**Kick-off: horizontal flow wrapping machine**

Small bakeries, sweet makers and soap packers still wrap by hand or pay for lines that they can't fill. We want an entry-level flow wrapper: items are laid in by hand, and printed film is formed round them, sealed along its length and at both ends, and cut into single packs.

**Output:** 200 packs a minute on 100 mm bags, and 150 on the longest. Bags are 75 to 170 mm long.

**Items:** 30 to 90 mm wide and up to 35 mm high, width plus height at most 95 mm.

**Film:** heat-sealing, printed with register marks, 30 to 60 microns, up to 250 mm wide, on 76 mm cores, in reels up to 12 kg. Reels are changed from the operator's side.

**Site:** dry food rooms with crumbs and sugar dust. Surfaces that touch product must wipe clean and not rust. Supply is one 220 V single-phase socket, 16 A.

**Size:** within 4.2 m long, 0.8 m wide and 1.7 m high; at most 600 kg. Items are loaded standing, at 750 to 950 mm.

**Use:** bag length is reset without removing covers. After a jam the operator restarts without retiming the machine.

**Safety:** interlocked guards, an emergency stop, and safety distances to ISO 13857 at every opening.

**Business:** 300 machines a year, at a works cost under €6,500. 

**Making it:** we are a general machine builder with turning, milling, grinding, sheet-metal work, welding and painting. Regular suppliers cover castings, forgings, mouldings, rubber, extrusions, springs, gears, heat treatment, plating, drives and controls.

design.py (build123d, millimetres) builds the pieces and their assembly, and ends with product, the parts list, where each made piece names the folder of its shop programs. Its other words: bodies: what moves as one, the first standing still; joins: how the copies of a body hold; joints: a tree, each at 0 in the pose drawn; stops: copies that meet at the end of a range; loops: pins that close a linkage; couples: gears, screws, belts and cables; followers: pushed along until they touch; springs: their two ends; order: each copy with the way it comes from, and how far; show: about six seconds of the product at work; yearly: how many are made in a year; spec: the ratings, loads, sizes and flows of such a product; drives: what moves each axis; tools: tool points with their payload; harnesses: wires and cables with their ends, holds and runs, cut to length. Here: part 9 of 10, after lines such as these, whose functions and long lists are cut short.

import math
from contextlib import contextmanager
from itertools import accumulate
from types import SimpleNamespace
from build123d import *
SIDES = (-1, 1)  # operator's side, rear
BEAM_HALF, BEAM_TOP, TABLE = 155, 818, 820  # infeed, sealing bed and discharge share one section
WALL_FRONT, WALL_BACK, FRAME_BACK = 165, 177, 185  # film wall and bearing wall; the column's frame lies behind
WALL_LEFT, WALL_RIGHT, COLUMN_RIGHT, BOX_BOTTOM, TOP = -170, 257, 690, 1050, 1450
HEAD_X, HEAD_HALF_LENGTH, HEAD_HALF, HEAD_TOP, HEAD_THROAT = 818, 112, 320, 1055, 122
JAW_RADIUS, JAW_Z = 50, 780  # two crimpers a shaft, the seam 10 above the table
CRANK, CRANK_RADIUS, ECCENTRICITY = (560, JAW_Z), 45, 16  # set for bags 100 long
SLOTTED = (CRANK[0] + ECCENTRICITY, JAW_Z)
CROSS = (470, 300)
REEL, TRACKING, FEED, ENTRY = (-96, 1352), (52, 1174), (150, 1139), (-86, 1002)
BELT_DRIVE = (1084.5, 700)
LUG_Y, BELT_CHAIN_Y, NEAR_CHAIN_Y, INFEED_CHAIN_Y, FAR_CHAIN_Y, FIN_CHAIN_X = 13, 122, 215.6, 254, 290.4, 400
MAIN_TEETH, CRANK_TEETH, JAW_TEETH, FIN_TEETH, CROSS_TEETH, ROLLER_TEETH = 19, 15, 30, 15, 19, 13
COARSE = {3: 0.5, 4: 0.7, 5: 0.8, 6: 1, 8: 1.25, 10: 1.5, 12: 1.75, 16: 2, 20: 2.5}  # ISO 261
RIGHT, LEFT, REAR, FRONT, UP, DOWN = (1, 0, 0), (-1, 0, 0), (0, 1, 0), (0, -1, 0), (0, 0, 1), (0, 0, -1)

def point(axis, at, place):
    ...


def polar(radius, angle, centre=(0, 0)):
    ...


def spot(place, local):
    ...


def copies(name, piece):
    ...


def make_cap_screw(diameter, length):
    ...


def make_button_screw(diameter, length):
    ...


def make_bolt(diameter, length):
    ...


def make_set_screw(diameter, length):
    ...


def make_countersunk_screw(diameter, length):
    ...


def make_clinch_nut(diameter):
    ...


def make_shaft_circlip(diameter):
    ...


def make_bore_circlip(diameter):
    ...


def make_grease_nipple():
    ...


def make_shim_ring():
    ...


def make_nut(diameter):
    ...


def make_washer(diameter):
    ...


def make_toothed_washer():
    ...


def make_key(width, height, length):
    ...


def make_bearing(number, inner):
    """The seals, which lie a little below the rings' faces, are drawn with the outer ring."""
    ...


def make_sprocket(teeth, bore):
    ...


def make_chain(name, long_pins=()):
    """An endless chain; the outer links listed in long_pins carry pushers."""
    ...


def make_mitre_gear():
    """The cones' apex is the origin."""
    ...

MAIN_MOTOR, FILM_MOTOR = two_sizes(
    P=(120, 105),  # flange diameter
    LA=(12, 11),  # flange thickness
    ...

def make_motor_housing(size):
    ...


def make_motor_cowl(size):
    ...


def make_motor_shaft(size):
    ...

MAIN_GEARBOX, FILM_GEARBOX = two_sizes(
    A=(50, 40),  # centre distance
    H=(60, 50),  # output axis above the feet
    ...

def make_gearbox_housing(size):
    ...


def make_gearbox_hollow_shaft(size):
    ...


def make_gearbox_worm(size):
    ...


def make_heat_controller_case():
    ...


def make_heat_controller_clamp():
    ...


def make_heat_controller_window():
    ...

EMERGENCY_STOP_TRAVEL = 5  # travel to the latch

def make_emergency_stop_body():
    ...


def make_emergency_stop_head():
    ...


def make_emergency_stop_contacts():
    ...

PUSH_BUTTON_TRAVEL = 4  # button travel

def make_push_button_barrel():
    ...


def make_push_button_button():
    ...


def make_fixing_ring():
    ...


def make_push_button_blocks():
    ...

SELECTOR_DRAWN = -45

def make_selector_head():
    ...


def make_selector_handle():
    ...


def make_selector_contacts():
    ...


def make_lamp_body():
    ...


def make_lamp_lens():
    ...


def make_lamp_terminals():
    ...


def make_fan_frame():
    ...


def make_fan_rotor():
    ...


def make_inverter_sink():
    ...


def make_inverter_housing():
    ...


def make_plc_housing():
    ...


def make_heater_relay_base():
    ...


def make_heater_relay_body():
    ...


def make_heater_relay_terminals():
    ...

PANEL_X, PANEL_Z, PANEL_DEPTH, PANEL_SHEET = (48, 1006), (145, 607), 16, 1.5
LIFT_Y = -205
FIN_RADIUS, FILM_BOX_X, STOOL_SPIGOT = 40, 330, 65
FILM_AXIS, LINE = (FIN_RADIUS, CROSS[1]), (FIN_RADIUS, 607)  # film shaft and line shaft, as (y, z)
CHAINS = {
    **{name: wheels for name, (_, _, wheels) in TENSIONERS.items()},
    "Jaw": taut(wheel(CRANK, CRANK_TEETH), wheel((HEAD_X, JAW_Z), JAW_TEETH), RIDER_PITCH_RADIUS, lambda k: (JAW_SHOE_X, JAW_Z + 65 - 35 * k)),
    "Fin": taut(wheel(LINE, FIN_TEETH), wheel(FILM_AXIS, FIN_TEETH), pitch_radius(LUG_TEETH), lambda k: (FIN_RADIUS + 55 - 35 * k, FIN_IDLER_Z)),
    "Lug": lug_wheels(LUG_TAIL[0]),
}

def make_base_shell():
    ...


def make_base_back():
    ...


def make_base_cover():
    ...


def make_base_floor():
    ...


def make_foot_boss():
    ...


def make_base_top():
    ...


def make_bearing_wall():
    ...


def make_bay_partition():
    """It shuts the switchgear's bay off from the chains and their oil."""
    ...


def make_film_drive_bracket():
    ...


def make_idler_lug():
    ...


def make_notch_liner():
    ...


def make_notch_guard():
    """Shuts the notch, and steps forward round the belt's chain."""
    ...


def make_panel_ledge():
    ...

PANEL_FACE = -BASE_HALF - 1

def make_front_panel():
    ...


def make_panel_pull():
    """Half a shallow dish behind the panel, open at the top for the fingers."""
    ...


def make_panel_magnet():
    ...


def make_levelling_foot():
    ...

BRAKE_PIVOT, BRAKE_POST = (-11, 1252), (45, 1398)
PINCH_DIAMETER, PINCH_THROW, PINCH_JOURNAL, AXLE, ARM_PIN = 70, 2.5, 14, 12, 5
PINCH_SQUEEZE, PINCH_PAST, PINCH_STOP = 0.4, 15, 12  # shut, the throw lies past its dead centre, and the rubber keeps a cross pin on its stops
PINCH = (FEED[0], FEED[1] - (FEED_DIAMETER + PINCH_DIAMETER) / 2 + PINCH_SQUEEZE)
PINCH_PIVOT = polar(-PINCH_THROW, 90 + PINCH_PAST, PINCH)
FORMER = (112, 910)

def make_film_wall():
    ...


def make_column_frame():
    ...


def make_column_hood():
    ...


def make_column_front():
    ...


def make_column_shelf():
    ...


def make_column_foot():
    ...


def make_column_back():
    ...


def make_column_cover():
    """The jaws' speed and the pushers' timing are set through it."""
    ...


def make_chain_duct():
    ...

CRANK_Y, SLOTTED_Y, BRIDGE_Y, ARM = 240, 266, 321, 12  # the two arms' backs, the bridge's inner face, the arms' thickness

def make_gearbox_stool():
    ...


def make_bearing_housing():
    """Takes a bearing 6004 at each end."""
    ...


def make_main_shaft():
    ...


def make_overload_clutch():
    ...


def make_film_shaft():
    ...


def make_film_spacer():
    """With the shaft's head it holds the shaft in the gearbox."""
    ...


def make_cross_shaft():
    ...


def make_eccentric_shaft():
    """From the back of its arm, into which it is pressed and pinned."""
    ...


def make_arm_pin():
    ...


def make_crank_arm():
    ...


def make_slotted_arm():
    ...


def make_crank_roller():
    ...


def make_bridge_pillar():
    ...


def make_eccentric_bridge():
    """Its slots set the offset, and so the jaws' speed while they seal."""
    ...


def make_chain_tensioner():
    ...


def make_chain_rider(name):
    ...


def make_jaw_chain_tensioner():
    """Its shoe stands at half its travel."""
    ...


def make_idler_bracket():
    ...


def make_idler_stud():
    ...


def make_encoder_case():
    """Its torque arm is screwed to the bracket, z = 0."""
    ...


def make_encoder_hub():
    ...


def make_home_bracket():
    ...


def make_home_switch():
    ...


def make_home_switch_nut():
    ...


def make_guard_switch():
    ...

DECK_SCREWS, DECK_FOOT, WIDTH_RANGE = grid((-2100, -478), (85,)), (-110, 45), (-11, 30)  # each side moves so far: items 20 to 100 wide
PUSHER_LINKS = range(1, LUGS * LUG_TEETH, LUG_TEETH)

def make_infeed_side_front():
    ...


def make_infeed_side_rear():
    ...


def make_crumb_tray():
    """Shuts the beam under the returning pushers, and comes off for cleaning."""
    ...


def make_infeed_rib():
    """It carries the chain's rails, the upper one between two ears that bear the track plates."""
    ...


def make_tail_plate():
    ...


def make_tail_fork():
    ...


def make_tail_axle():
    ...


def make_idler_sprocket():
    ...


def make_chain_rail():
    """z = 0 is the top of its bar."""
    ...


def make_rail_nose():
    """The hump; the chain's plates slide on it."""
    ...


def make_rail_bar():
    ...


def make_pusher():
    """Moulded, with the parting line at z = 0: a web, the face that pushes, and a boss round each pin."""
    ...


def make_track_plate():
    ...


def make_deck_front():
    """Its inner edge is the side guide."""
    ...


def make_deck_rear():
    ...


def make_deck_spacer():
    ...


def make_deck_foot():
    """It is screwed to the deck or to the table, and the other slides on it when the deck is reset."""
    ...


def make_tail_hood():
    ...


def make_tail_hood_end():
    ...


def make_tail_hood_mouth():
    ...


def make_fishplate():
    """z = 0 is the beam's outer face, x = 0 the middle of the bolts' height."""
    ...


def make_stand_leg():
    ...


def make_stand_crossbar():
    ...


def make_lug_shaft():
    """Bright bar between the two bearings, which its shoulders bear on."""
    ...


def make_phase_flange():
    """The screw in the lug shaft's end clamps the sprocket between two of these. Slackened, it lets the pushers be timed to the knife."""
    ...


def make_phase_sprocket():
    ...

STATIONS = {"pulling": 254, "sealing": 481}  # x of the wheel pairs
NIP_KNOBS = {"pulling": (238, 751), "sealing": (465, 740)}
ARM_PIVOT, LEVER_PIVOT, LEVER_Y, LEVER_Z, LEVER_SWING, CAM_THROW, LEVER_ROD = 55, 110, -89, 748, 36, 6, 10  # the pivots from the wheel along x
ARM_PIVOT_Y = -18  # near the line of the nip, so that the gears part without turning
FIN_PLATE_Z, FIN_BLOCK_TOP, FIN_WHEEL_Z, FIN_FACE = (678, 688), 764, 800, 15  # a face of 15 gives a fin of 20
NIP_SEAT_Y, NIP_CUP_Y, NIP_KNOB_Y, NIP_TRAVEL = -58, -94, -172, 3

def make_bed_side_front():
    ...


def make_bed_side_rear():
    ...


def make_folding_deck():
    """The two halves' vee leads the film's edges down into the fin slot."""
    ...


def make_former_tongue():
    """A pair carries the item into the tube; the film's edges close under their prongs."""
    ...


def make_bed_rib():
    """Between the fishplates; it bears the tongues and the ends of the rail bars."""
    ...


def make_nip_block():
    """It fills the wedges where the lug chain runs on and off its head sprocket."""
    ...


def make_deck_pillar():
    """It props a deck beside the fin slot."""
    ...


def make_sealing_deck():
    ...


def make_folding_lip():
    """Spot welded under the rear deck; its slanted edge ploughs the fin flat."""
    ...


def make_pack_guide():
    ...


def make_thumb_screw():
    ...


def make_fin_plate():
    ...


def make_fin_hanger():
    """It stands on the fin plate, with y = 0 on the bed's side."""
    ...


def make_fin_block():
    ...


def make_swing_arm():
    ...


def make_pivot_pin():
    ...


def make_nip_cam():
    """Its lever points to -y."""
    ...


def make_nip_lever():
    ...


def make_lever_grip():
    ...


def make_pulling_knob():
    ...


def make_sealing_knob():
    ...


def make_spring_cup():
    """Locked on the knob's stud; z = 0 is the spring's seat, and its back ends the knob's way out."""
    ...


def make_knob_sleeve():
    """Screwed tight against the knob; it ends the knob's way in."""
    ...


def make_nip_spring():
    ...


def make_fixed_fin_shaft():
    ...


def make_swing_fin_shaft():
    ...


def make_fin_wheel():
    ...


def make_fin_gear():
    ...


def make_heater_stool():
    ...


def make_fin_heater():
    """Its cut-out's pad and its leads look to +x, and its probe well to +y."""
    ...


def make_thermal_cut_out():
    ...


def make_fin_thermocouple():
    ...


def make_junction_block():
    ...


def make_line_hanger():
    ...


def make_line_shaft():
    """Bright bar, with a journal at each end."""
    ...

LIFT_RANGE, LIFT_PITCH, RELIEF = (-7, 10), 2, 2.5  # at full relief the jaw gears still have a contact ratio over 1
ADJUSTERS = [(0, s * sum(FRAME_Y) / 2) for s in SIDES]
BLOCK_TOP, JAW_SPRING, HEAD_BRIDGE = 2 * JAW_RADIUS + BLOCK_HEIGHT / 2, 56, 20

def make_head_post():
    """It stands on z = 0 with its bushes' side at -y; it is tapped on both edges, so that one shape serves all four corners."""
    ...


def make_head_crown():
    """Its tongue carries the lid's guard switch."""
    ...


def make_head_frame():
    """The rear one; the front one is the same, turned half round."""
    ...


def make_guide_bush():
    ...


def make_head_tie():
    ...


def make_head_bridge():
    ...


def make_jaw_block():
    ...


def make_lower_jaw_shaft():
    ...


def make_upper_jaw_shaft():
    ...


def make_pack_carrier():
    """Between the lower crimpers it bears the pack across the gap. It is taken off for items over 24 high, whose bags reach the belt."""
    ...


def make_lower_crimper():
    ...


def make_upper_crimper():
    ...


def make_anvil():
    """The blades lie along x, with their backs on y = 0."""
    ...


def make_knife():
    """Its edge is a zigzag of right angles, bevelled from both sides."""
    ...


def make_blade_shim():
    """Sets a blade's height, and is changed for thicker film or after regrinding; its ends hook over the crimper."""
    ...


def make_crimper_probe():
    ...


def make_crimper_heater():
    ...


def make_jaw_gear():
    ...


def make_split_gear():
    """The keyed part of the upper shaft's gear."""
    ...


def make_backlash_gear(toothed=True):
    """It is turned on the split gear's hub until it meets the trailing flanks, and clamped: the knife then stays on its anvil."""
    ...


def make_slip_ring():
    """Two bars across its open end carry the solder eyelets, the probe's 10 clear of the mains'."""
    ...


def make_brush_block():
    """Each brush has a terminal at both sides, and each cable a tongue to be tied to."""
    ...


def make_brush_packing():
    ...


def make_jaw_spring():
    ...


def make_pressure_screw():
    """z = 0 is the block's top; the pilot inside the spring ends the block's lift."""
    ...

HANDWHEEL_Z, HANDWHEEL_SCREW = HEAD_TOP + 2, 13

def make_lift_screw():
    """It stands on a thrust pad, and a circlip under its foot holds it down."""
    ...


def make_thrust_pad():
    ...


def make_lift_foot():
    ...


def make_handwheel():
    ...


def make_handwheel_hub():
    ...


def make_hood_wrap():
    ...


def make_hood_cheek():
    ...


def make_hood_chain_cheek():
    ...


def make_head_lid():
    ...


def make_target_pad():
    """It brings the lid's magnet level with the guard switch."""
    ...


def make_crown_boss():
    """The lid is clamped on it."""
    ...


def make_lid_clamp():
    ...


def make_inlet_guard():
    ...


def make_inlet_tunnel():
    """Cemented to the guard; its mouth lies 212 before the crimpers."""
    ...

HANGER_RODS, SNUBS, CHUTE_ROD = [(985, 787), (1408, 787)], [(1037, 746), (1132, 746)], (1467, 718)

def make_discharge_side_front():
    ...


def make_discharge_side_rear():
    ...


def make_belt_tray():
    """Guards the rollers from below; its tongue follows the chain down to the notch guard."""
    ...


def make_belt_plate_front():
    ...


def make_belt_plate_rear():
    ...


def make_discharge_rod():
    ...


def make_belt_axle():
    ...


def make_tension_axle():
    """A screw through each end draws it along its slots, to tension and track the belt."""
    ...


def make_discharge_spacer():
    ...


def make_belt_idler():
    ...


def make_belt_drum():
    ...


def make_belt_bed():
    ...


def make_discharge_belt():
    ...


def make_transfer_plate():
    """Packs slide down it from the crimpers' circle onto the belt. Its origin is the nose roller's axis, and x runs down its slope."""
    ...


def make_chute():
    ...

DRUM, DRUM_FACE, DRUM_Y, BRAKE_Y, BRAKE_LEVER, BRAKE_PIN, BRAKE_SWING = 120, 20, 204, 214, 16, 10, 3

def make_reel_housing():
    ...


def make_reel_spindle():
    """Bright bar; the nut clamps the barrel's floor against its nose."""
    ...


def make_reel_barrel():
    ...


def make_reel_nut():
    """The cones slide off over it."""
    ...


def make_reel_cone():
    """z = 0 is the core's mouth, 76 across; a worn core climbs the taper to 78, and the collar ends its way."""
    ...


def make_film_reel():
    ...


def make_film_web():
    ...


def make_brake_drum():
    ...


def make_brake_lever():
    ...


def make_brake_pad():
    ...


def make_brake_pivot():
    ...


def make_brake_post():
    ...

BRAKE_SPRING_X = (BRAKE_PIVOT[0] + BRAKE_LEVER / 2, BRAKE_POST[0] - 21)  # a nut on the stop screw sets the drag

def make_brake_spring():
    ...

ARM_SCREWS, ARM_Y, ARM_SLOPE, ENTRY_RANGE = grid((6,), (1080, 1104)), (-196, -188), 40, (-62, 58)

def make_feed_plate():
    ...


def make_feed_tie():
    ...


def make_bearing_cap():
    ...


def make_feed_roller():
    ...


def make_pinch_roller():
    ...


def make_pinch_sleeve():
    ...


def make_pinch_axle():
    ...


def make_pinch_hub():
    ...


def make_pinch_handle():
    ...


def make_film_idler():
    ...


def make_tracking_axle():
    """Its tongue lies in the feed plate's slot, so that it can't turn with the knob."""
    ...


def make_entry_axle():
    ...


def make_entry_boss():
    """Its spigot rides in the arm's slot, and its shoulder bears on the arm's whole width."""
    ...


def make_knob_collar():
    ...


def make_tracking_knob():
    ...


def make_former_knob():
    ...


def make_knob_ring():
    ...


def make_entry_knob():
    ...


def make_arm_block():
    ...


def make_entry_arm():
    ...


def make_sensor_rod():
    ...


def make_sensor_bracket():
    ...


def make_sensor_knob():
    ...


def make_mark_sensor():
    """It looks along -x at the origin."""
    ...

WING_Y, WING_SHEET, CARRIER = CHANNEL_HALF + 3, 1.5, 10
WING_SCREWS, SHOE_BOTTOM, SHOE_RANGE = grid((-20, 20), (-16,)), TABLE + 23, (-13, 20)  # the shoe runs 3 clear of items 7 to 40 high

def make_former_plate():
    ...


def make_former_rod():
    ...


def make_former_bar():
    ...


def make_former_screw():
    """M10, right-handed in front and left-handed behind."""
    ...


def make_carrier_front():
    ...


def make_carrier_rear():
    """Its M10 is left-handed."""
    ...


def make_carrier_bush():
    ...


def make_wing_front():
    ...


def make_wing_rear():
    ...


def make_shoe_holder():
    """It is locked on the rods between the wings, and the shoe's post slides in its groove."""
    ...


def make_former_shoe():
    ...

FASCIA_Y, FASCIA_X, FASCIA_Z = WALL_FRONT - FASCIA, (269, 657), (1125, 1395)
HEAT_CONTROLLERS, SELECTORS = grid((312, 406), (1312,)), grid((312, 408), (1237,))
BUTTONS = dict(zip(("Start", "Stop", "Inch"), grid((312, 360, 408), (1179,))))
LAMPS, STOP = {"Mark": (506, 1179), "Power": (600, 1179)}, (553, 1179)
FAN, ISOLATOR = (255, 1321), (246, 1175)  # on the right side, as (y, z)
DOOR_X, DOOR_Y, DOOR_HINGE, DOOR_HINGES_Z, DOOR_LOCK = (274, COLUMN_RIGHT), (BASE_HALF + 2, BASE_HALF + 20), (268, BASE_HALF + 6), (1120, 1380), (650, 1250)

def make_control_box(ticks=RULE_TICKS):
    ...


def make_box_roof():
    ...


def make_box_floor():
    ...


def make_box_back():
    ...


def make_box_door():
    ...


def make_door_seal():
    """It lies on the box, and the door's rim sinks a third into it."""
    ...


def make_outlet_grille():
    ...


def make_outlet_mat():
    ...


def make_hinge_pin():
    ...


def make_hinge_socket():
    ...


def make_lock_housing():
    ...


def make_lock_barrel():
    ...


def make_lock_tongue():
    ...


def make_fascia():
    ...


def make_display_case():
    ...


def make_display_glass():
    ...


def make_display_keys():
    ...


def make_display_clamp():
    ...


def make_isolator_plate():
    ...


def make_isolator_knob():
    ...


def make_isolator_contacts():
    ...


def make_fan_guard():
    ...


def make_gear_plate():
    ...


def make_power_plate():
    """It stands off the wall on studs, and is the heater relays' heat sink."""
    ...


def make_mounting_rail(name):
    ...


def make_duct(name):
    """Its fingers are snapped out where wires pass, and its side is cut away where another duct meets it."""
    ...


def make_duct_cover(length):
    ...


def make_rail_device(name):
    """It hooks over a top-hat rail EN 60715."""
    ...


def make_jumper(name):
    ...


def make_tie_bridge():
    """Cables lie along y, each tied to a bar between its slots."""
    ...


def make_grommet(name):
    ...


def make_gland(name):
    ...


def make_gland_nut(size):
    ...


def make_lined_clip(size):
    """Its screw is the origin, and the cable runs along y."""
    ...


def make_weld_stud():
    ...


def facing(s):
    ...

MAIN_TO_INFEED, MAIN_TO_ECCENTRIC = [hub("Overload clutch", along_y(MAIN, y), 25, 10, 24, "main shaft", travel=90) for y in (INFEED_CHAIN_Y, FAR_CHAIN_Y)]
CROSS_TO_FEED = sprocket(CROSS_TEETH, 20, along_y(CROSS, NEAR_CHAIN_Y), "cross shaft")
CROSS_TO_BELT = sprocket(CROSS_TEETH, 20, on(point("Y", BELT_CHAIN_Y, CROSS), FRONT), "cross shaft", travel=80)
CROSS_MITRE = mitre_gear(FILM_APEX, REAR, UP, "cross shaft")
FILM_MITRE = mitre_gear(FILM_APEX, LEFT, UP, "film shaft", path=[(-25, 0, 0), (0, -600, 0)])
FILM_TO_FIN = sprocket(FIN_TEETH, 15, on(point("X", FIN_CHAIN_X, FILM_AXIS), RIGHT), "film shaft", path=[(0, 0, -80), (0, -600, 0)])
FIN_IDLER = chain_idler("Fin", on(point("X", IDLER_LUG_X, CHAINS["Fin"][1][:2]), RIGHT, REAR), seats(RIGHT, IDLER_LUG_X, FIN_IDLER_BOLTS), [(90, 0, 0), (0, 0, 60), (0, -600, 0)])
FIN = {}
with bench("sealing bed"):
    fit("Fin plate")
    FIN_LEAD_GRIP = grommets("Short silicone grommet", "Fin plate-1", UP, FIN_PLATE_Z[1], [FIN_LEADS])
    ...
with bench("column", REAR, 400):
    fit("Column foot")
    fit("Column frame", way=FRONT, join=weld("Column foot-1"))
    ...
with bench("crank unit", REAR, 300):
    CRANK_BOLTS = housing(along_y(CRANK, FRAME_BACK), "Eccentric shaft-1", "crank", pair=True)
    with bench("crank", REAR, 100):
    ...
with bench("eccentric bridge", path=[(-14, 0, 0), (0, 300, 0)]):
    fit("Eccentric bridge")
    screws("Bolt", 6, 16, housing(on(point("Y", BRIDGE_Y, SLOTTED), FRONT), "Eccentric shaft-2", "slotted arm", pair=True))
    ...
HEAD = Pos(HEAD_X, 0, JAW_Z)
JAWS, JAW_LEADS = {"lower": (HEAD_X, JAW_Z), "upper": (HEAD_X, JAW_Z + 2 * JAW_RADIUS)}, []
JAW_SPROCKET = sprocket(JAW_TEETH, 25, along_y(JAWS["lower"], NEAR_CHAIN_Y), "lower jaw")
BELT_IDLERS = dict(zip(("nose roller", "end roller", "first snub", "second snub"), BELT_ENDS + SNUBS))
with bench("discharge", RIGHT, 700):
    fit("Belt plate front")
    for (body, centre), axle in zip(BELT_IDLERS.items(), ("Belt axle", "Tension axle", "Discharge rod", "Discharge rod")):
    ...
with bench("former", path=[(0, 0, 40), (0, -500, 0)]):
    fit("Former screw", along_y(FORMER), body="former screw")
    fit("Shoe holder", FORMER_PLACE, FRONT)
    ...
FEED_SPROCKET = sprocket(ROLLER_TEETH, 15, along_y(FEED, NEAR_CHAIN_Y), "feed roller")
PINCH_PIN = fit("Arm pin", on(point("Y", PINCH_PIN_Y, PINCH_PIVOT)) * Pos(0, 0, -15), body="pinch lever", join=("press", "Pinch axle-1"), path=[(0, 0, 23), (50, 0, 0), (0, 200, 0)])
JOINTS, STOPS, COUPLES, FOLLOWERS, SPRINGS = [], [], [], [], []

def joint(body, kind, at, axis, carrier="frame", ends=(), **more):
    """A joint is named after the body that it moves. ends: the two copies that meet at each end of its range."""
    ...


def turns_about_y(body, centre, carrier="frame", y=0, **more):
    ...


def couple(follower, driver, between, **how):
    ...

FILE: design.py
turns_about_y("slotted arm", SLOTTED, y=BRIDGE_Y)
couple("slotted arm", "main shaft", [ECCENTRIC_SPROCKET, MAIN_TO_ECCENTRIC], belt="Eccentric chain-1")

turns_about_y("crank", CRANK, y=FRAME_BACK)
LOOPS = [{"between": ["slotted arm", "crank"], "type": "slot", "at": (CRANK[0] - CRANK_RADIUS, SLOTTED_Y - ARM / 2, CRANK[1]), "axis": REAR, "along": RIGHT}]
joint("handwheel", "hinge", (HEAD_X, LIFT_Y, HANDWHEEL_Z), DOWN, range=[360 * end_ / LIFT_PITCH for end_ in LIFT_RANGE])
joint("head", "slide", (HEAD_X, 0, JAW_Z), UP, range=LIFT_RANGE, ends=[["Head frame-1", "Guide bush-1"]] * 2)
couple("head", "handwheel", ["Head bridge-1", "Lift screw-1"], ratio=LIFT_PITCH / 360)
turns_about_y("lower jaw", JAWS["lower"], "head")
couple("lower jaw", "crank", [JAW_SPROCKET, CRANK_TO_JAW], belt="Jaw chain-1")
joint("jaw blocks", "slide", point("Y", 0, JAWS["upper"]), UP, "head", range=[0, RELIEF], ends=[["Jaw block-1", "Head frame-1"], ["Jaw block-1", "Pressure screw-1"]])
turns_about_y("upper jaw", JAWS["upper"], "jaw blocks")
couple("upper jaw", "lower jaw", ["Split gear-1", "Jaw gear-1"], ratio=-1)
for k, (x, y) in enumerate(ADJUSTERS, 1):
    SPRINGS.append({"copy": f"Jaw spring-{k}", "from": ["jaw blocks", spot(HEAD, (x, y, BLOCK_TOP))], "to": ["head", spot(HEAD, (x, y, BLOCK_TOP + JAW_SPRING))]})

# Fin sealer
joint("line shaft", "hinge", point("X", FIN_CHAIN_X, LINE), RIGHT)
couple("line shaft", "film shaft", [LINE_SPROCKET, FILM_TO_FIN], belt="Fin chain-1")
joint("fin idler", "hinge", point("X", FIN_CHAIN_X, CHAINS["Fin"][1][:2]), RIGHT)
couple("fin idler", "film shaft", [FIN_IDLER, FILM_TO_FIN], belt="Fin chain-1", crossed=True)
ARM_SWING = 3
for name, x in STATIONS.items():
    unit, knob = FIN[name], NIP_KNOBS[name]
    joint(f"{name} fixed wheel", "hinge", (x, FIN_RADIUS, FIN_BLOCK_TOP), UP)
    couple(f"{name} fixed wheel", "line shaft", [unit["mitre"], unit["line mitre"]], ratio=1)
    joint(f"{name} lever", "hinge", (x + LEVER_PIVOT, LEVER_Y, LEVER_Z), UP, range=[0, 2 * LEVER_SWING], ends=[[unit["lever"], "Bed side front-1"]] * 2)
    joint(f"{name} arm", "hinge", (x + ARM_PIVOT, ARM_PIVOT_Y, LEVER_Z), UP, range=[0, ARM_SWING])
    FOLLOWERS.append({"joint": f"{name} arm", "between": [unit["arm"], unit["cam"]], "toward": -1})
    joint(f"{name} swing wheel", "hinge", (x, -FIN_RADIUS, FIN_BLOCK_TOP), UP, f"{name} arm")
    couple(f"{name} swing wheel", f"{name} fixed wheel", [unit["Swing gear"], unit["Fixed gear"]], ratio=-1)
    joint(f"{name} knob", "screw", point("Y", -BEAM_HALF, knob), REAR, pitch=COARSE[10], range=[s * 360 * NIP_TRAVEL / COARSE[10] for s in SIDES], ends=[[unit[part], "Bed side front-1"] for part in ("cup", "sleeve")])
    SPRINGS.append({"copy": unit["spring"], "from": [f"{name} arm", point("Y", NIP_SEAT_Y, knob)], "to": [f"{name} knob", point("Y", NIP_CUP_Y, knob)]})

# Discharge
turns_about_y("cross shaft", CROSS, y=WALL_FRONT)
couple("cross shaft", "film shaft", [CROSS_MITRE, FILM_MITRE], ratio=1)
turns_about_y("belt drum", BELT_DRIVE)
couple("belt drum", "cross shaft", [BELT_SPROCKET, CROSS_TO_BELT], belt="Discharge chain-1", ratio=CROSS_TEETH / ROLLER_TEETH)
for k, (body, centre) in enumerate(BELT_IDLERS.items(), 1):
    turns_about_y(body, centre)
    couple(body, "belt drum", [f"Belt idler-{k}", "Belt drum-1"], belt="Discharge belt-1", crossed=centre in SNUBS)

# Reel, film feed and former
turns_about_y("reel", REEL, y=WALL_FRONT, holds_by=["Brake pad-1", "Brake drum-1"])
turns_about_y("brake", BRAKE_PIVOT, y=BRAKE_Y, range=[0, BRAKE_SWING], ends=[["Brake pad-1", "Brake drum-1"], ["Brake lever-1", "Bolt M8x50-1"]])
SPRINGS.append({"copy": "Brake spring-1", "from": ["brake", (BRAKE_SPRING_X[0], BRAKE_Y, BRAKE_POST[1])], "to": ["frame", (BRAKE_SPRING_X[1], BRAKE_Y, BRAKE_POST[1])]})
turns_about_y("tracking roller", TRACKING)
turns_about_y("feed roller", FEED)
couple("feed roller", "cross shaft", [FEED_SPROCKET, CROSS_TO_FEED], belt="Feed chain-1", ratio=CROSS_TEETH / ROLLER_TEETH)
turns_about_y("pinch lever", PINCH_PIVOT, range=[0, 180 - 2 * math.degrees(math.atan2(ARM_PIN, PINCH_STOP))], ends=[[PINCH_PIN, pin] for pin in PINCH_STOP_PINS], holds_by=["Pinch sleeve-1", "Feed roller-1"])
turns_about_y("pinch roller", PINCH, "pinch lever")
couple("pinch roller", "feed roller", ["Pinch sleeve-1", "Feed roller-1"], friction=True)
joint("entry slide", "slide", point("Y", ARM_Y[1], ENTRY), point("Y", 0, polar(1, ARM_SLOPE)), range=ENTRY_RANGE, ends=[["Entry boss-1", "Entry arm-1"]] * 2, holds_by=["Entry knob-1", "Entry arm-1"])
turns_about_y("entry roller", ENTRY, "entry slide")
joint("shoe", "slide", point("Y", 0, FORMER), UP, range=SHOE_RANGE, ends=[["Former shoe-1", SHOE_KNOB]] * 2, holds_by=[SHOE_KNOB, "Former shoe-1"])
turns_about_y("former screw", FORMER, range=[360 * end_ / COARSE[10] for end_ in WIDTH_RANGE])
for s, side in zip(SIDES, ("front", "rear")):
    joint(f"{side} wing", "slide", point("Y", s * WING_Y, FORMER), facing(s), range=WIDTH_RANGE)
    couple(f"{side} wing", "former screw", [f"Carrier {side}-1", "Former screw-1"], ratio=COARSE[10] / 360, left=s > 0)

# Controls, door and panel
for name, centre in zip(("fin", "jaw"), SELECTORS):
    turns_about_y(f"{name} heat selector", centre, y=FASCIA_Y, range=[0, -2 * SELECTOR_DRAWN])
for name, centre in BUTTONS.items():
    joint(f"{name.lower()} button", "slide", point("Y", FASCIA_Y, centre), REAR, range=[0, PUSH_BUTTON_TRAVEL])
joint("emergency stop", "slide", point("Y", FASCIA_Y, STOP), REAR, range=[0, EMERGENCY_STOP_TRAVEL])
joint("isolator", "hinge", point("X", COLUMN_RIGHT, ISOLATOR), RIGHT, range=[0, 90])
joint("fan", "hinge", point("X", COLUMN_RIGHT, FAN), LEFT)
joint("box door", "hinge", (*DOOR_HINGE, DOOR_HINGES_Z[0]), UP, range=[0, 130], after={"door lock": 90}, lifts_off=True, holds_by="hand")
turns_about_y("door lock", DOOR_LOCK, "box door", DOOR_Y[1], range=[0, 90], holds_by=["Lock barrel-1", "Lock housing-1"])
joint("front panel", "slide", (sum(PANEL_X) / 2, PANEL_FACE, sum(PANEL_Z) / 2), FRONT, range=[0, 200], loose=True)

if __name__ == "__main__":
    assembly = Compound(children=[
        *copies("Base floor", make_base_floor()),  # Base floor
        *copies("Foot boss", make_foot_boss()),  # Foot boss
        *copies("Tie bridge", make_tie_bridge()),  # Tie bridge
        *copies("Bearing wall", make_bearing_wall()),  # Bearing wall
        *copies("Bay partition", make_bay_partition()),  # Bay partition
        *copies("Film drive bracket", make_film_drive_bracket()),  # Film drive bracket
        *copies("Idler lug", make_idler_lug()),  # Idler lug
        *copies("Weld stud", make_weld_stud()),  # Weld stud
        *copies("Base shell", make_base_shell()),  # Base shell
        *copies("Base back", make_base_back()),  # Base back
        *copies("Clinch nut M5", make_clinch_nut(5)),  # Clinch nut M5
        *copies("Notch liner", make_notch_liner()),  # Notch liner
        *copies("Panel ledge", make_panel_ledge()),  # Panel ledge
        *copies("Clinch nut M4", make_clinch_nut(4)),  # Clinch nut M4
        *copies("Base top", make_base_top()),  # Base top
        *copies("Levelling foot", make_levelling_foot()),  # Levelling foot
        *copies("Nut M20", make_nut(20)),  # Nut M20
        *copies("Notch guard", make_notch_guard()),  # Notch guard
        *copies("Button screw M4x10", make_button_screw(4, 10)),  # Button screw M4x10
        *copies("Motor grommet", make_grommet("Motor grommet")),  # Motor grommet
        *copies("Grommet", make_grommet("Grommet")),  # Grommet
        *copies("Silicone grommet", make_grommet("Silicone grommet")),  # Silicone grommet
        *copies("Short grommet", make_grommet("Short grommet")),  # Short grommet
        *copies("Short silicone grommet", make_grommet("Short silicone grommet")),  # Short silicone grommet
        *copies("Panel magnet", make_panel_magnet()),  # Panel magnet
        *copies("Main gearbox housing", make_gearbox_housing(MAIN_GEARBOX)),  # Main gearbox housing
        *copies("Main gearbox hollow shaft", make_gearbox_hollow_shaft(MAIN_GEARBOX)),  # Main gearbox hollow shaft
        *copies("Main gearbox worm", make_gearbox_worm(MAIN_GEARBOX)),  # Main gearbox worm
        *copies("Main motor housing", make_motor_housing(MAIN_MOTOR)),  # Main motor housing
        *copies("Main motor cowl", make_motor_cowl(MAIN_MOTOR)),  # Main motor cowl
        *copies("Main motor shaft", make_motor_shaft(MAIN_MOTOR)),  # Main motor shaft
        *copies("Bolt M6x16", make_bolt(6, 16)),  # Bolt M6x16
        *copies("Main shaft", make_main_shaft()),  # Main shaft
        *copies("Key 8x7x20", make_key(8, 7, 20)),  # Key 8x7x20
        *copies("Gearbox stool", make_gearbox_stool()),  # Gearbox stool
        *copies("Bearing 6205 outer", make_bearing(6205, inner=False)),  # Bearing 6205 outer
        *copies("Bearing 6205 inner", make_bearing(6205, inner=True)),  # Bearing 6205 inner
        *copies("Shaft circlip 25", make_shaft_circlip(25)),  # Shaft circlip 25
        *copies("Bore circlip 52", make_bore_circlip(52)),  # Bore circlip 52
        *copies("Bolt M8x80", make_bolt(8, 80)),  # Bolt M8x80
        *copies("Overload clutch", make_overload_clutch()),  # Overload clutch
        *copies("Set screw M5x6", make_set_screw(5, 6)),  # Set screw M5x6
        *copies("Bearing housing", make_bearing_housing()),  # Bearing housing
        *copies("Bearing 6004 outer", make_bearing(6004, inner=False)),  # Bearing 6004 outer
        *copies("Bearing 6004 inner", make_bearing(6004, inner=True)),  # Bearing 6004 inner
        *copies("Button screw M6x16", make_button_screw(6, 16)),  # Button screw M6x16
        *copies("Cross shaft", make_cross_shaft()),  # Cross shaft
        *copies("Shaft circlip 20", make_shaft_circlip(20)),  # Shaft circlip 20
        *copies("Key 6x6x20", make_key(6, 6, 20)),  # Key 6x6x20
        *copies("Sprocket 19T bore 20", make_sprocket(19, 20)),  # Sprocket 19T bore 20
        *copies("Key 5x5x16", make_key(5, 5, 16)),  # Key 5x5x16
        *copies("Mitre gear", make_mitre_gear()),  # Mitre gear
        *copies("Film gearbox housing", make_gearbox_housing(FILM_GEARBOX)),  # Film gearbox housing
        *copies("Film gearbox hollow shaft", make_gearbox_hollow_shaft(FILM_GEARBOX)),  # Film gearbox hollow shaft
        *copies("Film gearbox worm", make_gearbox_worm(FILM_GEARBOX)),  # Film gearbox worm
        *copies("Film motor housing", make_motor_housing(FILM_MOTOR)),  # Film motor housing
        *copies("Film motor cowl", make_motor_cowl(FILM_MOTOR)),  # Film motor cowl
        *copies("Film motor shaft", make_motor_shaft(FILM_MOTOR)),  # Film motor shaft
        *copies("Cap screw M6x20", make_cap_screw(6, 20)),  # Cap screw M6x20
        *copies("Sprocket 15T bore 15", make_sprocket(15, 15)),  # Sprocket 15T bore 15
        *copies("Film spacer", make_film_spacer()),  # Film spacer
        *copies("Film shaft", make_film_shaft()),  # Film shaft
        *copies("Encoder case", make_encoder_case()),  # Encoder case
        *copies("Encoder hub", make_encoder_hub()),  # Encoder hub
        *copies("Set screw M4x6", make_set_screw(4, 6)),  # Set screw M4x6
        *copies("Bolt M8x20", make_bolt(8, 20)),  # Bolt M8x20
        *copies("Idler bracket", make_idler_bracket()),  # Idler bracket
        *copies("Idler stud", make_idler_stud()),  # Idler stud
        *copies("Countersunk screw M8x20", make_countersunk_screw(8, 20)),  # Countersunk screw M8x20
        *copies("Washer M8", make_washer(8)),  # Washer M8
        *copies("Bearing 6002 outer", make_bearing(6002, inner=False)),  # Bearing 6002 outer
        *copies("Bearing 6002 inner", make_bearing(6002, inner=True)),  # Bearing 6002 inner
        *copies("Idler sprocket", make_idler_sprocket()),  # Idler sprocket
        *copies("Shaft circlip 15", make_shaft_circlip(15)),  # Shaft circlip 15
        *copies("Fin plate", make_fin_plate()),  # Fin plate
        *copies("Fin block", make_fin_block()),  # Fin block
        *copies("Swing arm", make_swing_arm()),  # Swing arm
        *copies("Cap screw M6x60", make_cap_screw(6, 60)),  # Cap screw M6x60
        *copies("Nip cam", make_nip_cam()),  # Nip cam
        *copies("Pivot pin", make_pivot_pin()),  # Pivot pin
        *copies("Grease nipple", make_grease_nipple()),  # Grease nipple
        *copies("Fixed fin shaft", make_fixed_fin_shaft()),  # Fixed fin shaft
        *copies("Fin wheel", make_fin_wheel()),  # Fin wheel
        *copies("Fin gear", make_fin_gear()),  # Fin gear
        *copies("Swing fin shaft", make_swing_fin_shaft()),  # Swing fin shaft
        *copies("Heater stool", make_heater_stool()),  # Heater stool
        *copies("Fin heater", make_fin_heater()),  # Fin heater
        *copies("Thermal cut-out", make_thermal_cut_out()),  # Thermal cut-out
        *copies("Cap screw M3x6", make_cap_screw(3, 6)),  # Cap screw M3x6
        *copies("Fin thermocouple", make_fin_thermocouple()),  # Fin thermocouple
        *copies("Button screw M4x35", make_button_screw(4, 35)),  # Button screw M4x35
        *copies("Line shaft", make_line_shaft()),  # Line shaft
        *copies("Bearing 6001 outer", make_bearing(6001, inner=False)),  # Bearing 6001 outer
        *copies("Bearing 6001 inner", make_bearing(6001, inner=True)),  # Bearing 6001 inner
        *copies("Line hanger", make_line_hanger()),  # Line hanger
        *copies("Cap screw M6x25", make_cap_screw(6, 25)),  # Cap screw M6x25
        *copies("Lined clip 6", make_lined_clip(6)),  # Lined clip 6
        *copies("Button screw M5x8", make_button_screw(5, 8)),  # Button screw M5x8
        *copies("Junction block", make_junction_block()),  # Junction block
        *copies("Cap screw M3x16", make_cap_screw(3, 16)),  # Cap screw M3x16
        *copies("Fin hanger", make_fin_hanger()),  # Fin hanger
        *copies("Deck pillar", make_deck_pillar()),  # Deck pillar
        *copies("Lug shaft", make_lug_shaft()),  # Lug shaft
        *copies("Sprocket 16T bore 25", make_sprocket(16, 25)),  # Sprocket 16T bore 25
        *copies("Nip spring", make_nip_spring()),  # Nip spring
        *copies("Spring cup", make_spring_cup()),  # Spring cup
        *copies("Bed side front", make_bed_side_front()),  # Bed side front
        *copies("Bolt M6x12", make_bolt(6, 12)),  # Bolt M6x12
        *copies("Button screw M8x20", make_button_screw(8, 20)),  # Button screw M8x20
        *copies("Bed side rear", make_bed_side_rear()),  # Bed side rear
        *copies("Bed rib", make_bed_rib()),  # Bed rib
        *copies("Nip block", make_nip_block()),  # Nip block
        *copies("Bolt M5x25", make_bolt(5, 25)),  # Bolt M5x25
        *copies("Fishplate", make_fishplate()),  # Fishplate
        *copies("Nip lever", make_nip_lever()),  # Nip lever
        *copies("Lever grip", make_lever_grip()),  # Lever grip
        *copies("Pulling knob", make_pulling_knob()),  # Pulling knob
        *copies("Knob sleeve", make_knob_sleeve()),  # Knob sleeve
        *copies("Sealing knob", make_sealing_knob()),  # Sealing knob
        *copies("Column foot", make_column_foot()),  # Column foot
        *copies("Column frame", make_column_frame()),  # Column frame
        *copies("Brake post", make_brake_post()),  # Brake post
        *copies("Column hood", make_column_hood()),  # Column hood
        *copies("Column front", make_column_front()),  # Column front
        *copies("Column back", make_column_back()),  # Column back
        *copies("Column shelf", make_column_shelf()),  # Column shelf
        *copies("Chain duct", make_chain_duct()),  # Chain duct
        *copies("Film wall", make_film_wall()),  # Film wall
        *copies("Arm pin", make_arm_pin()),  # Arm pin
        *copies("Cap screw M8x12", make_cap_screw(8, 12)),  # Cap screw M8x12
        *copies("Bolt M8x16", make_bolt(8, 16)),  # Bolt M8x16
        *copies("Toothed washer", make_toothed_washer()),  # Toothed washer
        *copies("Nut M6", make_nut(6)),  # Nut M6
        *copies("Crank arm", make_crank_arm()),  # Crank arm
        *copies("Eccentric shaft", make_eccentric_shaft()),  # Eccentric shaft
        *copies("Sprocket 15T bore 25", make_sprocket(15, 25)),  # Sprocket 15T bore 25
        *copies("Crank roller", make_crank_roller()),  # Crank roller
        *copies("Bolt M6x14", make_bolt(6, 14)),  # Bolt M6x14
        *copies("Jaw chain tensioner", make_jaw_chain_tensioner()),  # Jaw chain tensioner
        *copies("Button screw M6x50", make_button_screw(6, 50)),  # Button screw M6x50
        *copies("Home bracket", make_home_bracket()),  # Home bracket
        *copies("Home switch", make_home_switch()),  # Home switch
        *copies("Home switch nut", make_home_switch_nut()),  # Home switch nut
        *copies("Bridge pillar", make_bridge_pillar()),  # Bridge pillar
        *copies("Eccentric bridge", make_eccentric_bridge()),  # Eccentric bridge
        *copies("Slotted arm", make_slotted_arm()),  # Slotted arm
        *copies("Sprocket 19T bore 25", make_sprocket(19, 25)),  # Sprocket 19T bore 25
        *copies("Deck spacer", make_deck_spacer()),  # Deck spacer
        *copies("Phase flange", make_phase_flange()),  # Phase flange
        *copies("Phase sprocket", make_phase_sprocket()),  # Phase sprocket
        *copies("Knob collar", make_knob_collar()),  # Knob collar
        *copies("Cap screw M8x35", make_cap_screw(8, 35)),  # Cap screw M8x35
        *copies("Infeed side rear", make_infeed_side_rear()),  # Infeed side rear
        *copies("Infeed rib", make_infeed_rib()),  # Infeed rib
        *copies("Tail plate", make_tail_plate()),  # Tail plate
        *copies("Infeed side front", make_infeed_side_front()),  # Infeed side front
        *copies("Rail bar", make_rail_bar()),  # Rail bar
        *copies("Chain rail", make_chain_rail()),  # Chain rail
        *copies("Rail nose", make_rail_nose()),  # Rail nose
        *copies("Stand crossbar", make_stand_crossbar()),  # Stand crossbar
        *copies("Stand leg", make_stand_leg()),  # Stand leg
        *copies("Bolt M8x25", make_bolt(8, 25)),  # Bolt M8x25
        *copies("Nut M8", make_nut(8)),  # Nut M8
        *copies("Tail axle", make_tail_axle()),  # Tail axle
        *copies("Tail fork", make_tail_fork()),  # Tail fork
        *copies("Lug chain", make_chain("Lug", PUSHER_LINKS)),  # Lug chain
        *copies("Pusher", make_pusher()),  # Pusher
        *copies("Track plate", make_track_plate()),  # Track plate
        *copies("Deck foot", make_deck_foot()),  # Deck foot
        *copies("Button screw M5x12", make_button_screw(5, 12)),  # Button screw M5x12
        *copies("Deck front", make_deck_front()),  # Deck front
        *copies("Deck rear", make_deck_rear()),  # Deck rear
        *copies("Tail hood", make_tail_hood()),  # Tail hood
        *copies("Tail hood end", make_tail_hood_end()),  # Tail hood end
        *copies("Tail hood mouth", make_tail_hood_mouth()),  # Tail hood mouth
        *copies("Crumb tray", make_crumb_tray()),  # Crumb tray
        *copies("Lower jaw shaft", make_lower_jaw_shaft()),  # Lower jaw shaft
        *copies("Lower crimper", make_lower_crimper()),  # Lower crimper
        *copies("Blade shim", make_blade_shim()),  # Blade shim
        *copies("Anvil", make_anvil()),  # Anvil
        *copies("Crimper heater", make_crimper_heater()),  # Crimper heater
        *copies("Cap screw M5x16", make_cap_screw(5, 16)),  # Cap screw M5x16
        *copies("Thermal fuse", make_crimper_probe()),  # Thermal fuse
        *copies("Pack carrier", make_pack_carrier()),  # Pack carrier
        *copies("Head tie", make_head_tie()),  # Head tie
        *copies("Head frame", make_head_frame()),  # Head frame
        *copies("Upper jaw shaft", make_upper_jaw_shaft()),  # Upper jaw shaft
        *copies("Upper crimper", make_upper_crimper()),  # Upper crimper
        *copies("Knife", make_knife()),  # Knife
        *copies("Jaw thermocouple", make_crimper_probe()),  # Jaw thermocouple
        *copies("Jaw block", make_jaw_block()),  # Jaw block
        *copies("Brush packing", make_brush_packing()),  # Brush packing
        *copies("Jaw gear", make_jaw_gear()),  # Jaw gear
        *copies("Split gear", make_split_gear()),  # Split gear
        *copies("Backlash gear", make_backlash_gear()),  # Backlash gear
        *copies("Slip ring", make_slip_ring()),  # Slip ring
        *copies("Brush block", make_brush_block()),  # Brush block
        *copies("Cap screw M4x20", make_cap_screw(4, 20)),  # Cap screw M4x20
        *copies("Jaw spring", make_jaw_spring()),  # Jaw spring
        *copies("Head bridge", make_head_bridge()),  # Head bridge
        *copies("Pressure screw", make_pressure_screw()),  # Pressure screw
        *copies("Nut M16", make_nut(16)),  # Nut M16
        *copies("Lift screw", make_lift_screw()),  # Lift screw
        *copies("Shaft circlip 16", make_shaft_circlip(16)),  # Shaft circlip 16
        *copies("Lift foot", make_lift_foot()),  # Lift foot
        *copies("Thrust pad", make_thrust_pad()),  # Thrust pad
        *copies("Head post", make_head_post()),  # Head post
        *copies("Guide bush", make_guide_bush()),  # Guide bush
        *copies("Bolt M10x40", make_bolt(10, 40)),  # Bolt M10x40
        *copies("Head crown", make_head_crown()),  # Head crown
        *copies("Crown boss", make_crown_boss()),  # Crown boss
        *copies("Guard switch", make_guard_switch()),  # Guard switch
        *copies("Lined clip 5", make_lined_clip(5)),  # Lined clip 5
        *copies("Sprocket 30T bore 25", make_sprocket(30, 25)),  # Sprocket 30T bore 25
        *copies("Jaw chain", make_chain("Jaw")),  # Jaw chain
        *copies("Mains gland", make_gland("Mains gland")),  # Mains gland
        *copies("Gland nut M20", make_gland_nut(20)),  # Gland nut M20
        *copies("Power plate", make_power_plate()),  # Power plate
        *copies("Inverter sink", make_inverter_sink()),  # Inverter sink
        *copies("Inverter housing", make_inverter_housing()),  # Inverter housing
        *copies("Heater relay base", make_heater_relay_base()),  # Heater relay base
        *copies("Heater relay body", make_heater_relay_body()),  # Heater relay body
        *copies("Heater relay terminals", make_heater_relay_terminals()),  # Heater relay terminals
        *copies("Breaker rail", make_mounting_rail("Breaker rail")),  # Breaker rail
        *copies("Mains rail", make_mounting_rail("Mains rail")),  # Mains rail
        *copies("Lower power duct", make_duct("Lower power duct")),  # Lower power duct
        *copies("Upper power duct", make_duct("Upper power duct")),  # Upper power duct
        *copies("Upright power duct", make_duct("Upright power duct")),  # Upright power duct
        *copies("Rail stop", make_rail_device("Rail stop")),  # Rail stop
        *copies("Terminal case", make_rail_device("Terminal case")),  # Terminal case
        *copies("Earth terminal", make_rail_device("Earth terminal")),  # Earth terminal
        *copies("Breaker case", make_rail_device("Breaker case")),  # Breaker case
        *copies("Heat breaker", make_rail_device("Heat breaker")),  # Heat breaker
        *copies("Control breaker", make_rail_device("Control breaker")),  # Control breaker
        *copies("Contactor case", make_rail_device("Contactor case")),  # Contactor case
        *copies("Safety relay case", make_rail_device("Safety relay case")),  # Safety relay case
        *copies("Mains earth terminal", make_rail_device("Mains earth terminal")),  # Mains earth terminal
        *copies("Mains terminal", make_rail_device("Mains terminal")),  # Mains terminal
        *copies("Terminal jumper", make_jumper("Terminal jumper")),  # Terminal jumper
        *copies("Box floor", make_box_floor()),  # Box floor
        *copies("Control box", make_control_box()),  # Control box
        *copies("Box back", make_box_back()),  # Box back
        *copies("Box roof", make_box_roof()),  # Box roof
        *copies("Hinge pin", make_hinge_pin()),  # Hinge pin
        *copies("Fascia", make_fascia()),  # Fascia
        *copies("Door seal", make_door_seal()),  # Door seal
        *copies("Signal gland", make_gland("Signal gland")),  # Signal gland
        *copies("Gland nut M12", make_gland_nut(12)),  # Gland nut M12
        *copies("Conduit gland", make_gland("Conduit gland")),  # Conduit gland
        *copies("Heat controller case", make_heat_controller_case()),  # Heat controller case
        *copies("Heat controller window", make_heat_controller_window()),  # Heat controller window
        *copies("Heat controller clamp", make_heat_controller_clamp()),  # Heat controller clamp
        *copies("Display case", make_display_case()),  # Display case
        *copies("Display glass", make_display_glass()),  # Display glass
        *copies("Display keys", make_display_keys()),  # Display keys
        *copies("Display clamp", make_display_clamp()),  # Display clamp
        *copies("Selector head", make_selector_head()),  # Selector head
        *copies("Selector handle", make_selector_handle()),  # Selector handle
        *copies("Fixing ring", make_fixing_ring()),  # Fixing ring
        *copies("Selector contacts", make_selector_contacts()),  # Selector contacts
        *copies("Push button barrel", make_push_button_barrel()),  # Push button barrel
        *copies("Start button", make_push_button_button()),  # Start button
        *copies("Push button blocks", make_push_button_blocks()),  # Push button blocks
        *copies("Stop button", make_push_button_button()),  # Stop button
        *copies("Inch button", make_push_button_button()),  # Inch button
        *copies("Lamp body", make_lamp_body()),  # Lamp body
        *copies("Mark lamp lens", make_lamp_lens()),  # Mark lamp lens
        *copies("Lamp terminals", make_lamp_terminals()),  # Lamp terminals
        *copies("Power lamp lens", make_lamp_lens()),  # Power lamp lens
        *copies("Emergency stop body", make_emergency_stop_body()),  # Emergency stop body
        *copies("Emergency stop head", make_emergency_stop_head()),  # Emergency stop head
        *copies("Emergency stop contacts", make_emergency_stop_contacts()),  # Emergency stop contacts
        *copies("Isolator plate", make_isolator_plate()),  # Isolator plate
        *copies("Isolator knob", make_isolator_knob()),  # Isolator knob
        *copies("Isolator contacts", make_isolator_contacts()),  # Isolator contacts
        *copies("Fan frame", make_fan_frame()),  # Fan frame
        *copies("Fan rotor", make_fan_rotor()),  # Fan rotor
        *copies("Fan guard", make_fan_guard()),  # Fan guard
        *copies("Nut M4", make_nut(4)),  # Nut M4
        *copies("Gear plate", make_gear_plate()),  # Gear plate
        *copies("Open grommet", make_grommet("Open grommet")),  # Open grommet
        *copies("Mounting rail", make_mounting_rail("Mounting rail")),  # Mounting rail
        *copies("Plc rail", make_mounting_rail("Plc rail")),  # Plc rail
        *copies("Lower box duct", make_duct("Lower box duct")),  # Lower box duct
        *copies("Upper box duct", make_duct("Upper box duct")),  # Upper box duct
        *copies("Upright box duct", make_duct("Upright box duct")),  # Upright box duct
        *copies("Supply jumper", make_jumper("Supply jumper")),  # Supply jumper
        *copies("Power supply case", make_rail_device("Power supply case")),  # Power supply case
        *copies("Plc housing", make_plc_housing()),  # Plc housing
        *copies("Duct cover 280", make_duct_cover(280)),  # Duct cover 280
        *copies("Duct cover 173", make_duct_cover(173)),  # Duct cover 173
        *copies("Duct cover 138", make_duct_cover(138)),  # Duct cover 138
        *copies("Duct cover 210", make_duct_cover(210)),  # Duct cover 210
        *copies("Duct cover 152", make_duct_cover(152)),  # Duct cover 152
        *copies("Sealing deck", make_sealing_deck()),  # Sealing deck
        *copies("Folding lip", make_folding_lip()),  # Folding lip
        *copies("Folding deck", make_folding_deck()),  # Folding deck

        *copies("Former tongue", make_former_tongue()),  # Former tongue
        *copies("Pack guide", make_pack_guide()),  # Pack guide
        *copies("Thumb screw", make_thumb_screw()),  # Thumb screw
        *copies("Hood wrap", make_hood_wrap()),  # Hood wrap
        *copies("Hood cheek", make_hood_cheek()),  # Hood cheek
        *copies("Hood chain cheek", make_hood_chain_cheek()),  # Hood chain cheek
        *copies("Inlet guard", make_inlet_guard()),  # Inlet guard
        *copies("Inlet tunnel", make_inlet_tunnel()),  # Inlet tunnel
        *copies("Head lid", make_head_lid()),  # Head lid
        *copies("Target pad", make_target_pad()),  # Target pad
        *copies("Guard switch target", make_guard_switch()),  # Guard switch target
        *copies("Lid clamp", make_lid_clamp()),  # Lid clamp
        *copies("Handwheel hub", make_handwheel_hub()),  # Handwheel hub
        *copies("Handwheel", make_handwheel()),  # Handwheel
        *copies("Set screw M6x10", make_set_screw(6, 10)),  # Set screw M6x10
        *copies("Belt plate front", make_belt_plate_front()),  # Belt plate front
        *copies("Belt axle", make_belt_axle()),  # Belt axle
        *copies("Belt idler", make_belt_idler()),  # Belt idler
        *copies("Shim ring", make_shim_ring()),  # Shim ring
        *copies("Tension axle", make_tension_axle()),  # Tension axle
        *copies("Discharge rod", make_discharge_rod()),  # Discharge rod
        *copies("Belt drum", make_belt_drum()),  # Belt drum
        *copies("Belt plate rear", make_belt_plate_rear()),  # Belt plate rear
        *copies("Belt bed", make_belt_bed()),  # Belt bed
        *copies("Discharge belt", make_discharge_belt()),  # Discharge belt
        *copies("Transfer plate", make_transfer_plate()),  # Transfer plate
        *copies("Discharge spacer", make_discharge_spacer()),  # Discharge spacer
        *copies("Sprocket 13T bore 15", make_sprocket(13, 15)),  # Sprocket 13T bore 15
        *copies("Discharge side rear", make_discharge_side_rear()),  # Discharge side rear
        *copies("Chute", make_chute()),  # Chute
        *copies("Belt tray", make_belt_tray()),  # Belt tray
        *copies("Discharge side front", make_discharge_side_front()),  # Discharge side front
        *copies("Former screw", make_former_screw()),  # Former screw
        *copies("Shoe holder", make_shoe_holder()),  # Shoe holder
        *copies("Former shoe", make_former_shoe()),  # Former shoe
        *copies("Sensor knob", make_sensor_knob()),  # Sensor knob
        *copies("Carrier front", make_carrier_front()),  # Carrier front
        *copies("Carrier bush", make_carrier_bush()),  # Carrier bush
        *copies("Wing front", make_wing_front()),  # Wing front
        *copies("Carrier rear", make_carrier_rear()),  # Carrier rear
        *copies("Wing rear", make_wing_rear()),  # Wing rear
        *copies("Former rod", make_former_rod()),  # Former rod
        *copies("Former plate", make_former_plate()),  # Former plate
        *copies("Former bar", make_former_bar()),  # Former bar
        *copies("Former knob", make_former_knob()),  # Former knob
        *copies("Former knob ring", make_knob_ring()),  # Former knob ring
        *copies("Feed tie", make_feed_tie()),  # Feed tie
        *copies("Feed roller", make_feed_roller()),  # Feed roller
        *copies("Pinch axle", make_pinch_axle()),  # Pinch axle
        *copies("Pinch roller", make_pinch_roller()),  # Pinch roller
        *copies("Pinch sleeve", make_pinch_sleeve()),  # Pinch sleeve
        *copies("Tracking axle", make_tracking_axle()),  # Tracking axle
        *copies("Film idler", make_film_idler()),  # Film idler
        *copies("Shaft circlip 12", make_shaft_circlip(12)),  # Shaft circlip 12
        *copies("Sensor rod", make_sensor_rod()),  # Sensor rod
        *copies("Sensor bracket", make_sensor_bracket()),  # Sensor bracket
        *copies("Mark sensor", make_mark_sensor()),  # Mark sensor
        *copies("Feed plate", make_feed_plate()),  # Feed plate
        *copies("Bearing cap", make_bearing_cap()),  # Bearing cap
        *copies("Pinch hub", make_pinch_hub()),  # Pinch hub
        *copies("Pinch handle", make_pinch_handle()),  # Pinch handle
        *copies("Tracking knob", make_tracking_knob()),  # Tracking knob
        *copies("Tracking knob ring", make_knob_ring()),  # Tracking knob ring
        *copies("Arm block", make_arm_block()),  # Arm block
        *copies("Entry axle", make_entry_axle()),  # Entry axle
        *copies("Entry boss", make_entry_boss()),  # Entry boss
        *copies("Entry arm", make_entry_arm()),  # Entry arm
        *copies("Entry knob", make_entry_knob()),  # Entry knob
        *copies("Reel housing", make_reel_housing()),  # Reel housing
        *copies("Reel spindle", make_reel_spindle()),  # Reel spindle
        *copies("Brake drum", make_brake_drum()),  # Brake drum
        *copies("Reel barrel", make_reel_barrel()),  # Reel barrel
        *copies("Reel cone", make_reel_cone()),  # Reel cone
        *copies("Film reel", make_film_reel()),  # Film reel
        *copies("Reel nut", make_reel_nut()),  # Reel nut
        *copies("Brake pivot", make_brake_pivot()),  # Brake pivot
        *copies("Brake lever", make_brake_lever()),  # Brake lever
        *copies("Brake pad", make_brake_pad()),  # Brake pad
        *copies("Shaft circlip 10", make_shaft_circlip(10)),  # Shaft circlip 10
        *copies("Brake spring", make_brake_spring()),  # Brake spring
        *copies("Bolt M8x50", make_bolt(8, 50)),  # Bolt M8x50
        *copies("Chain tensioner", make_chain_tensioner()),  # Chain tensioner
        *copies("Feed chain rider", make_chain_rider("Feed")),  # Feed chain rider
        *copies("Infeed chain rider", make_chain_rider("Infeed")),  # Infeed chain rider
        *copies("Eccentric chain rider", make_chain_rider("Eccentric")),  # Eccentric chain rider
        *copies("Discharge chain rider", make_chain_rider("Discharge")),  # Discharge chain rider
        *copies("Feed chain", make_chain("Feed")),  # Feed chain
        *copies("Infeed chain", make_chain("Infeed")),  # Infeed chain
        *copies("Eccentric chain", make_chain("Eccentric")),  # Eccentric chain
        *copies("Discharge chain", make_chain("Discharge")),  # Discharge chain
        *copies("Fin chain", make_chain("Fin")),  # Fin chain
        *copies("Lock tongue", make_lock_tongue()),  # Lock tongue
        *copies("Box door", make_box_door()),  # Box door
        *copies("Hinge socket", make_hinge_socket()),  # Hinge socket
        *copies("Lock housing", make_lock_housing()),  # Lock housing
        *copies("Lock barrel", make_lock_barrel()),  # Lock barrel
        *copies("Outlet grille", make_outlet_grille()),  # Outlet grille
        *copies("Outlet mat", make_outlet_mat()),  # Outlet mat
        *copies("Column cover", make_column_cover()),  # Column cover
        *copies("Base cover", make_base_cover()),  # Base cover
        *copies("Front panel", make_front_panel()),  # Front panel
        *copies("Panel pull", make_panel_pull()),  # Panel pull
        *copies("Film web", make_film_web()),  # Film web
    ])

SHOWN_PACKS, BAG = 4, 100
SHOWN_FILM = SHOWN_PACKS * BAG
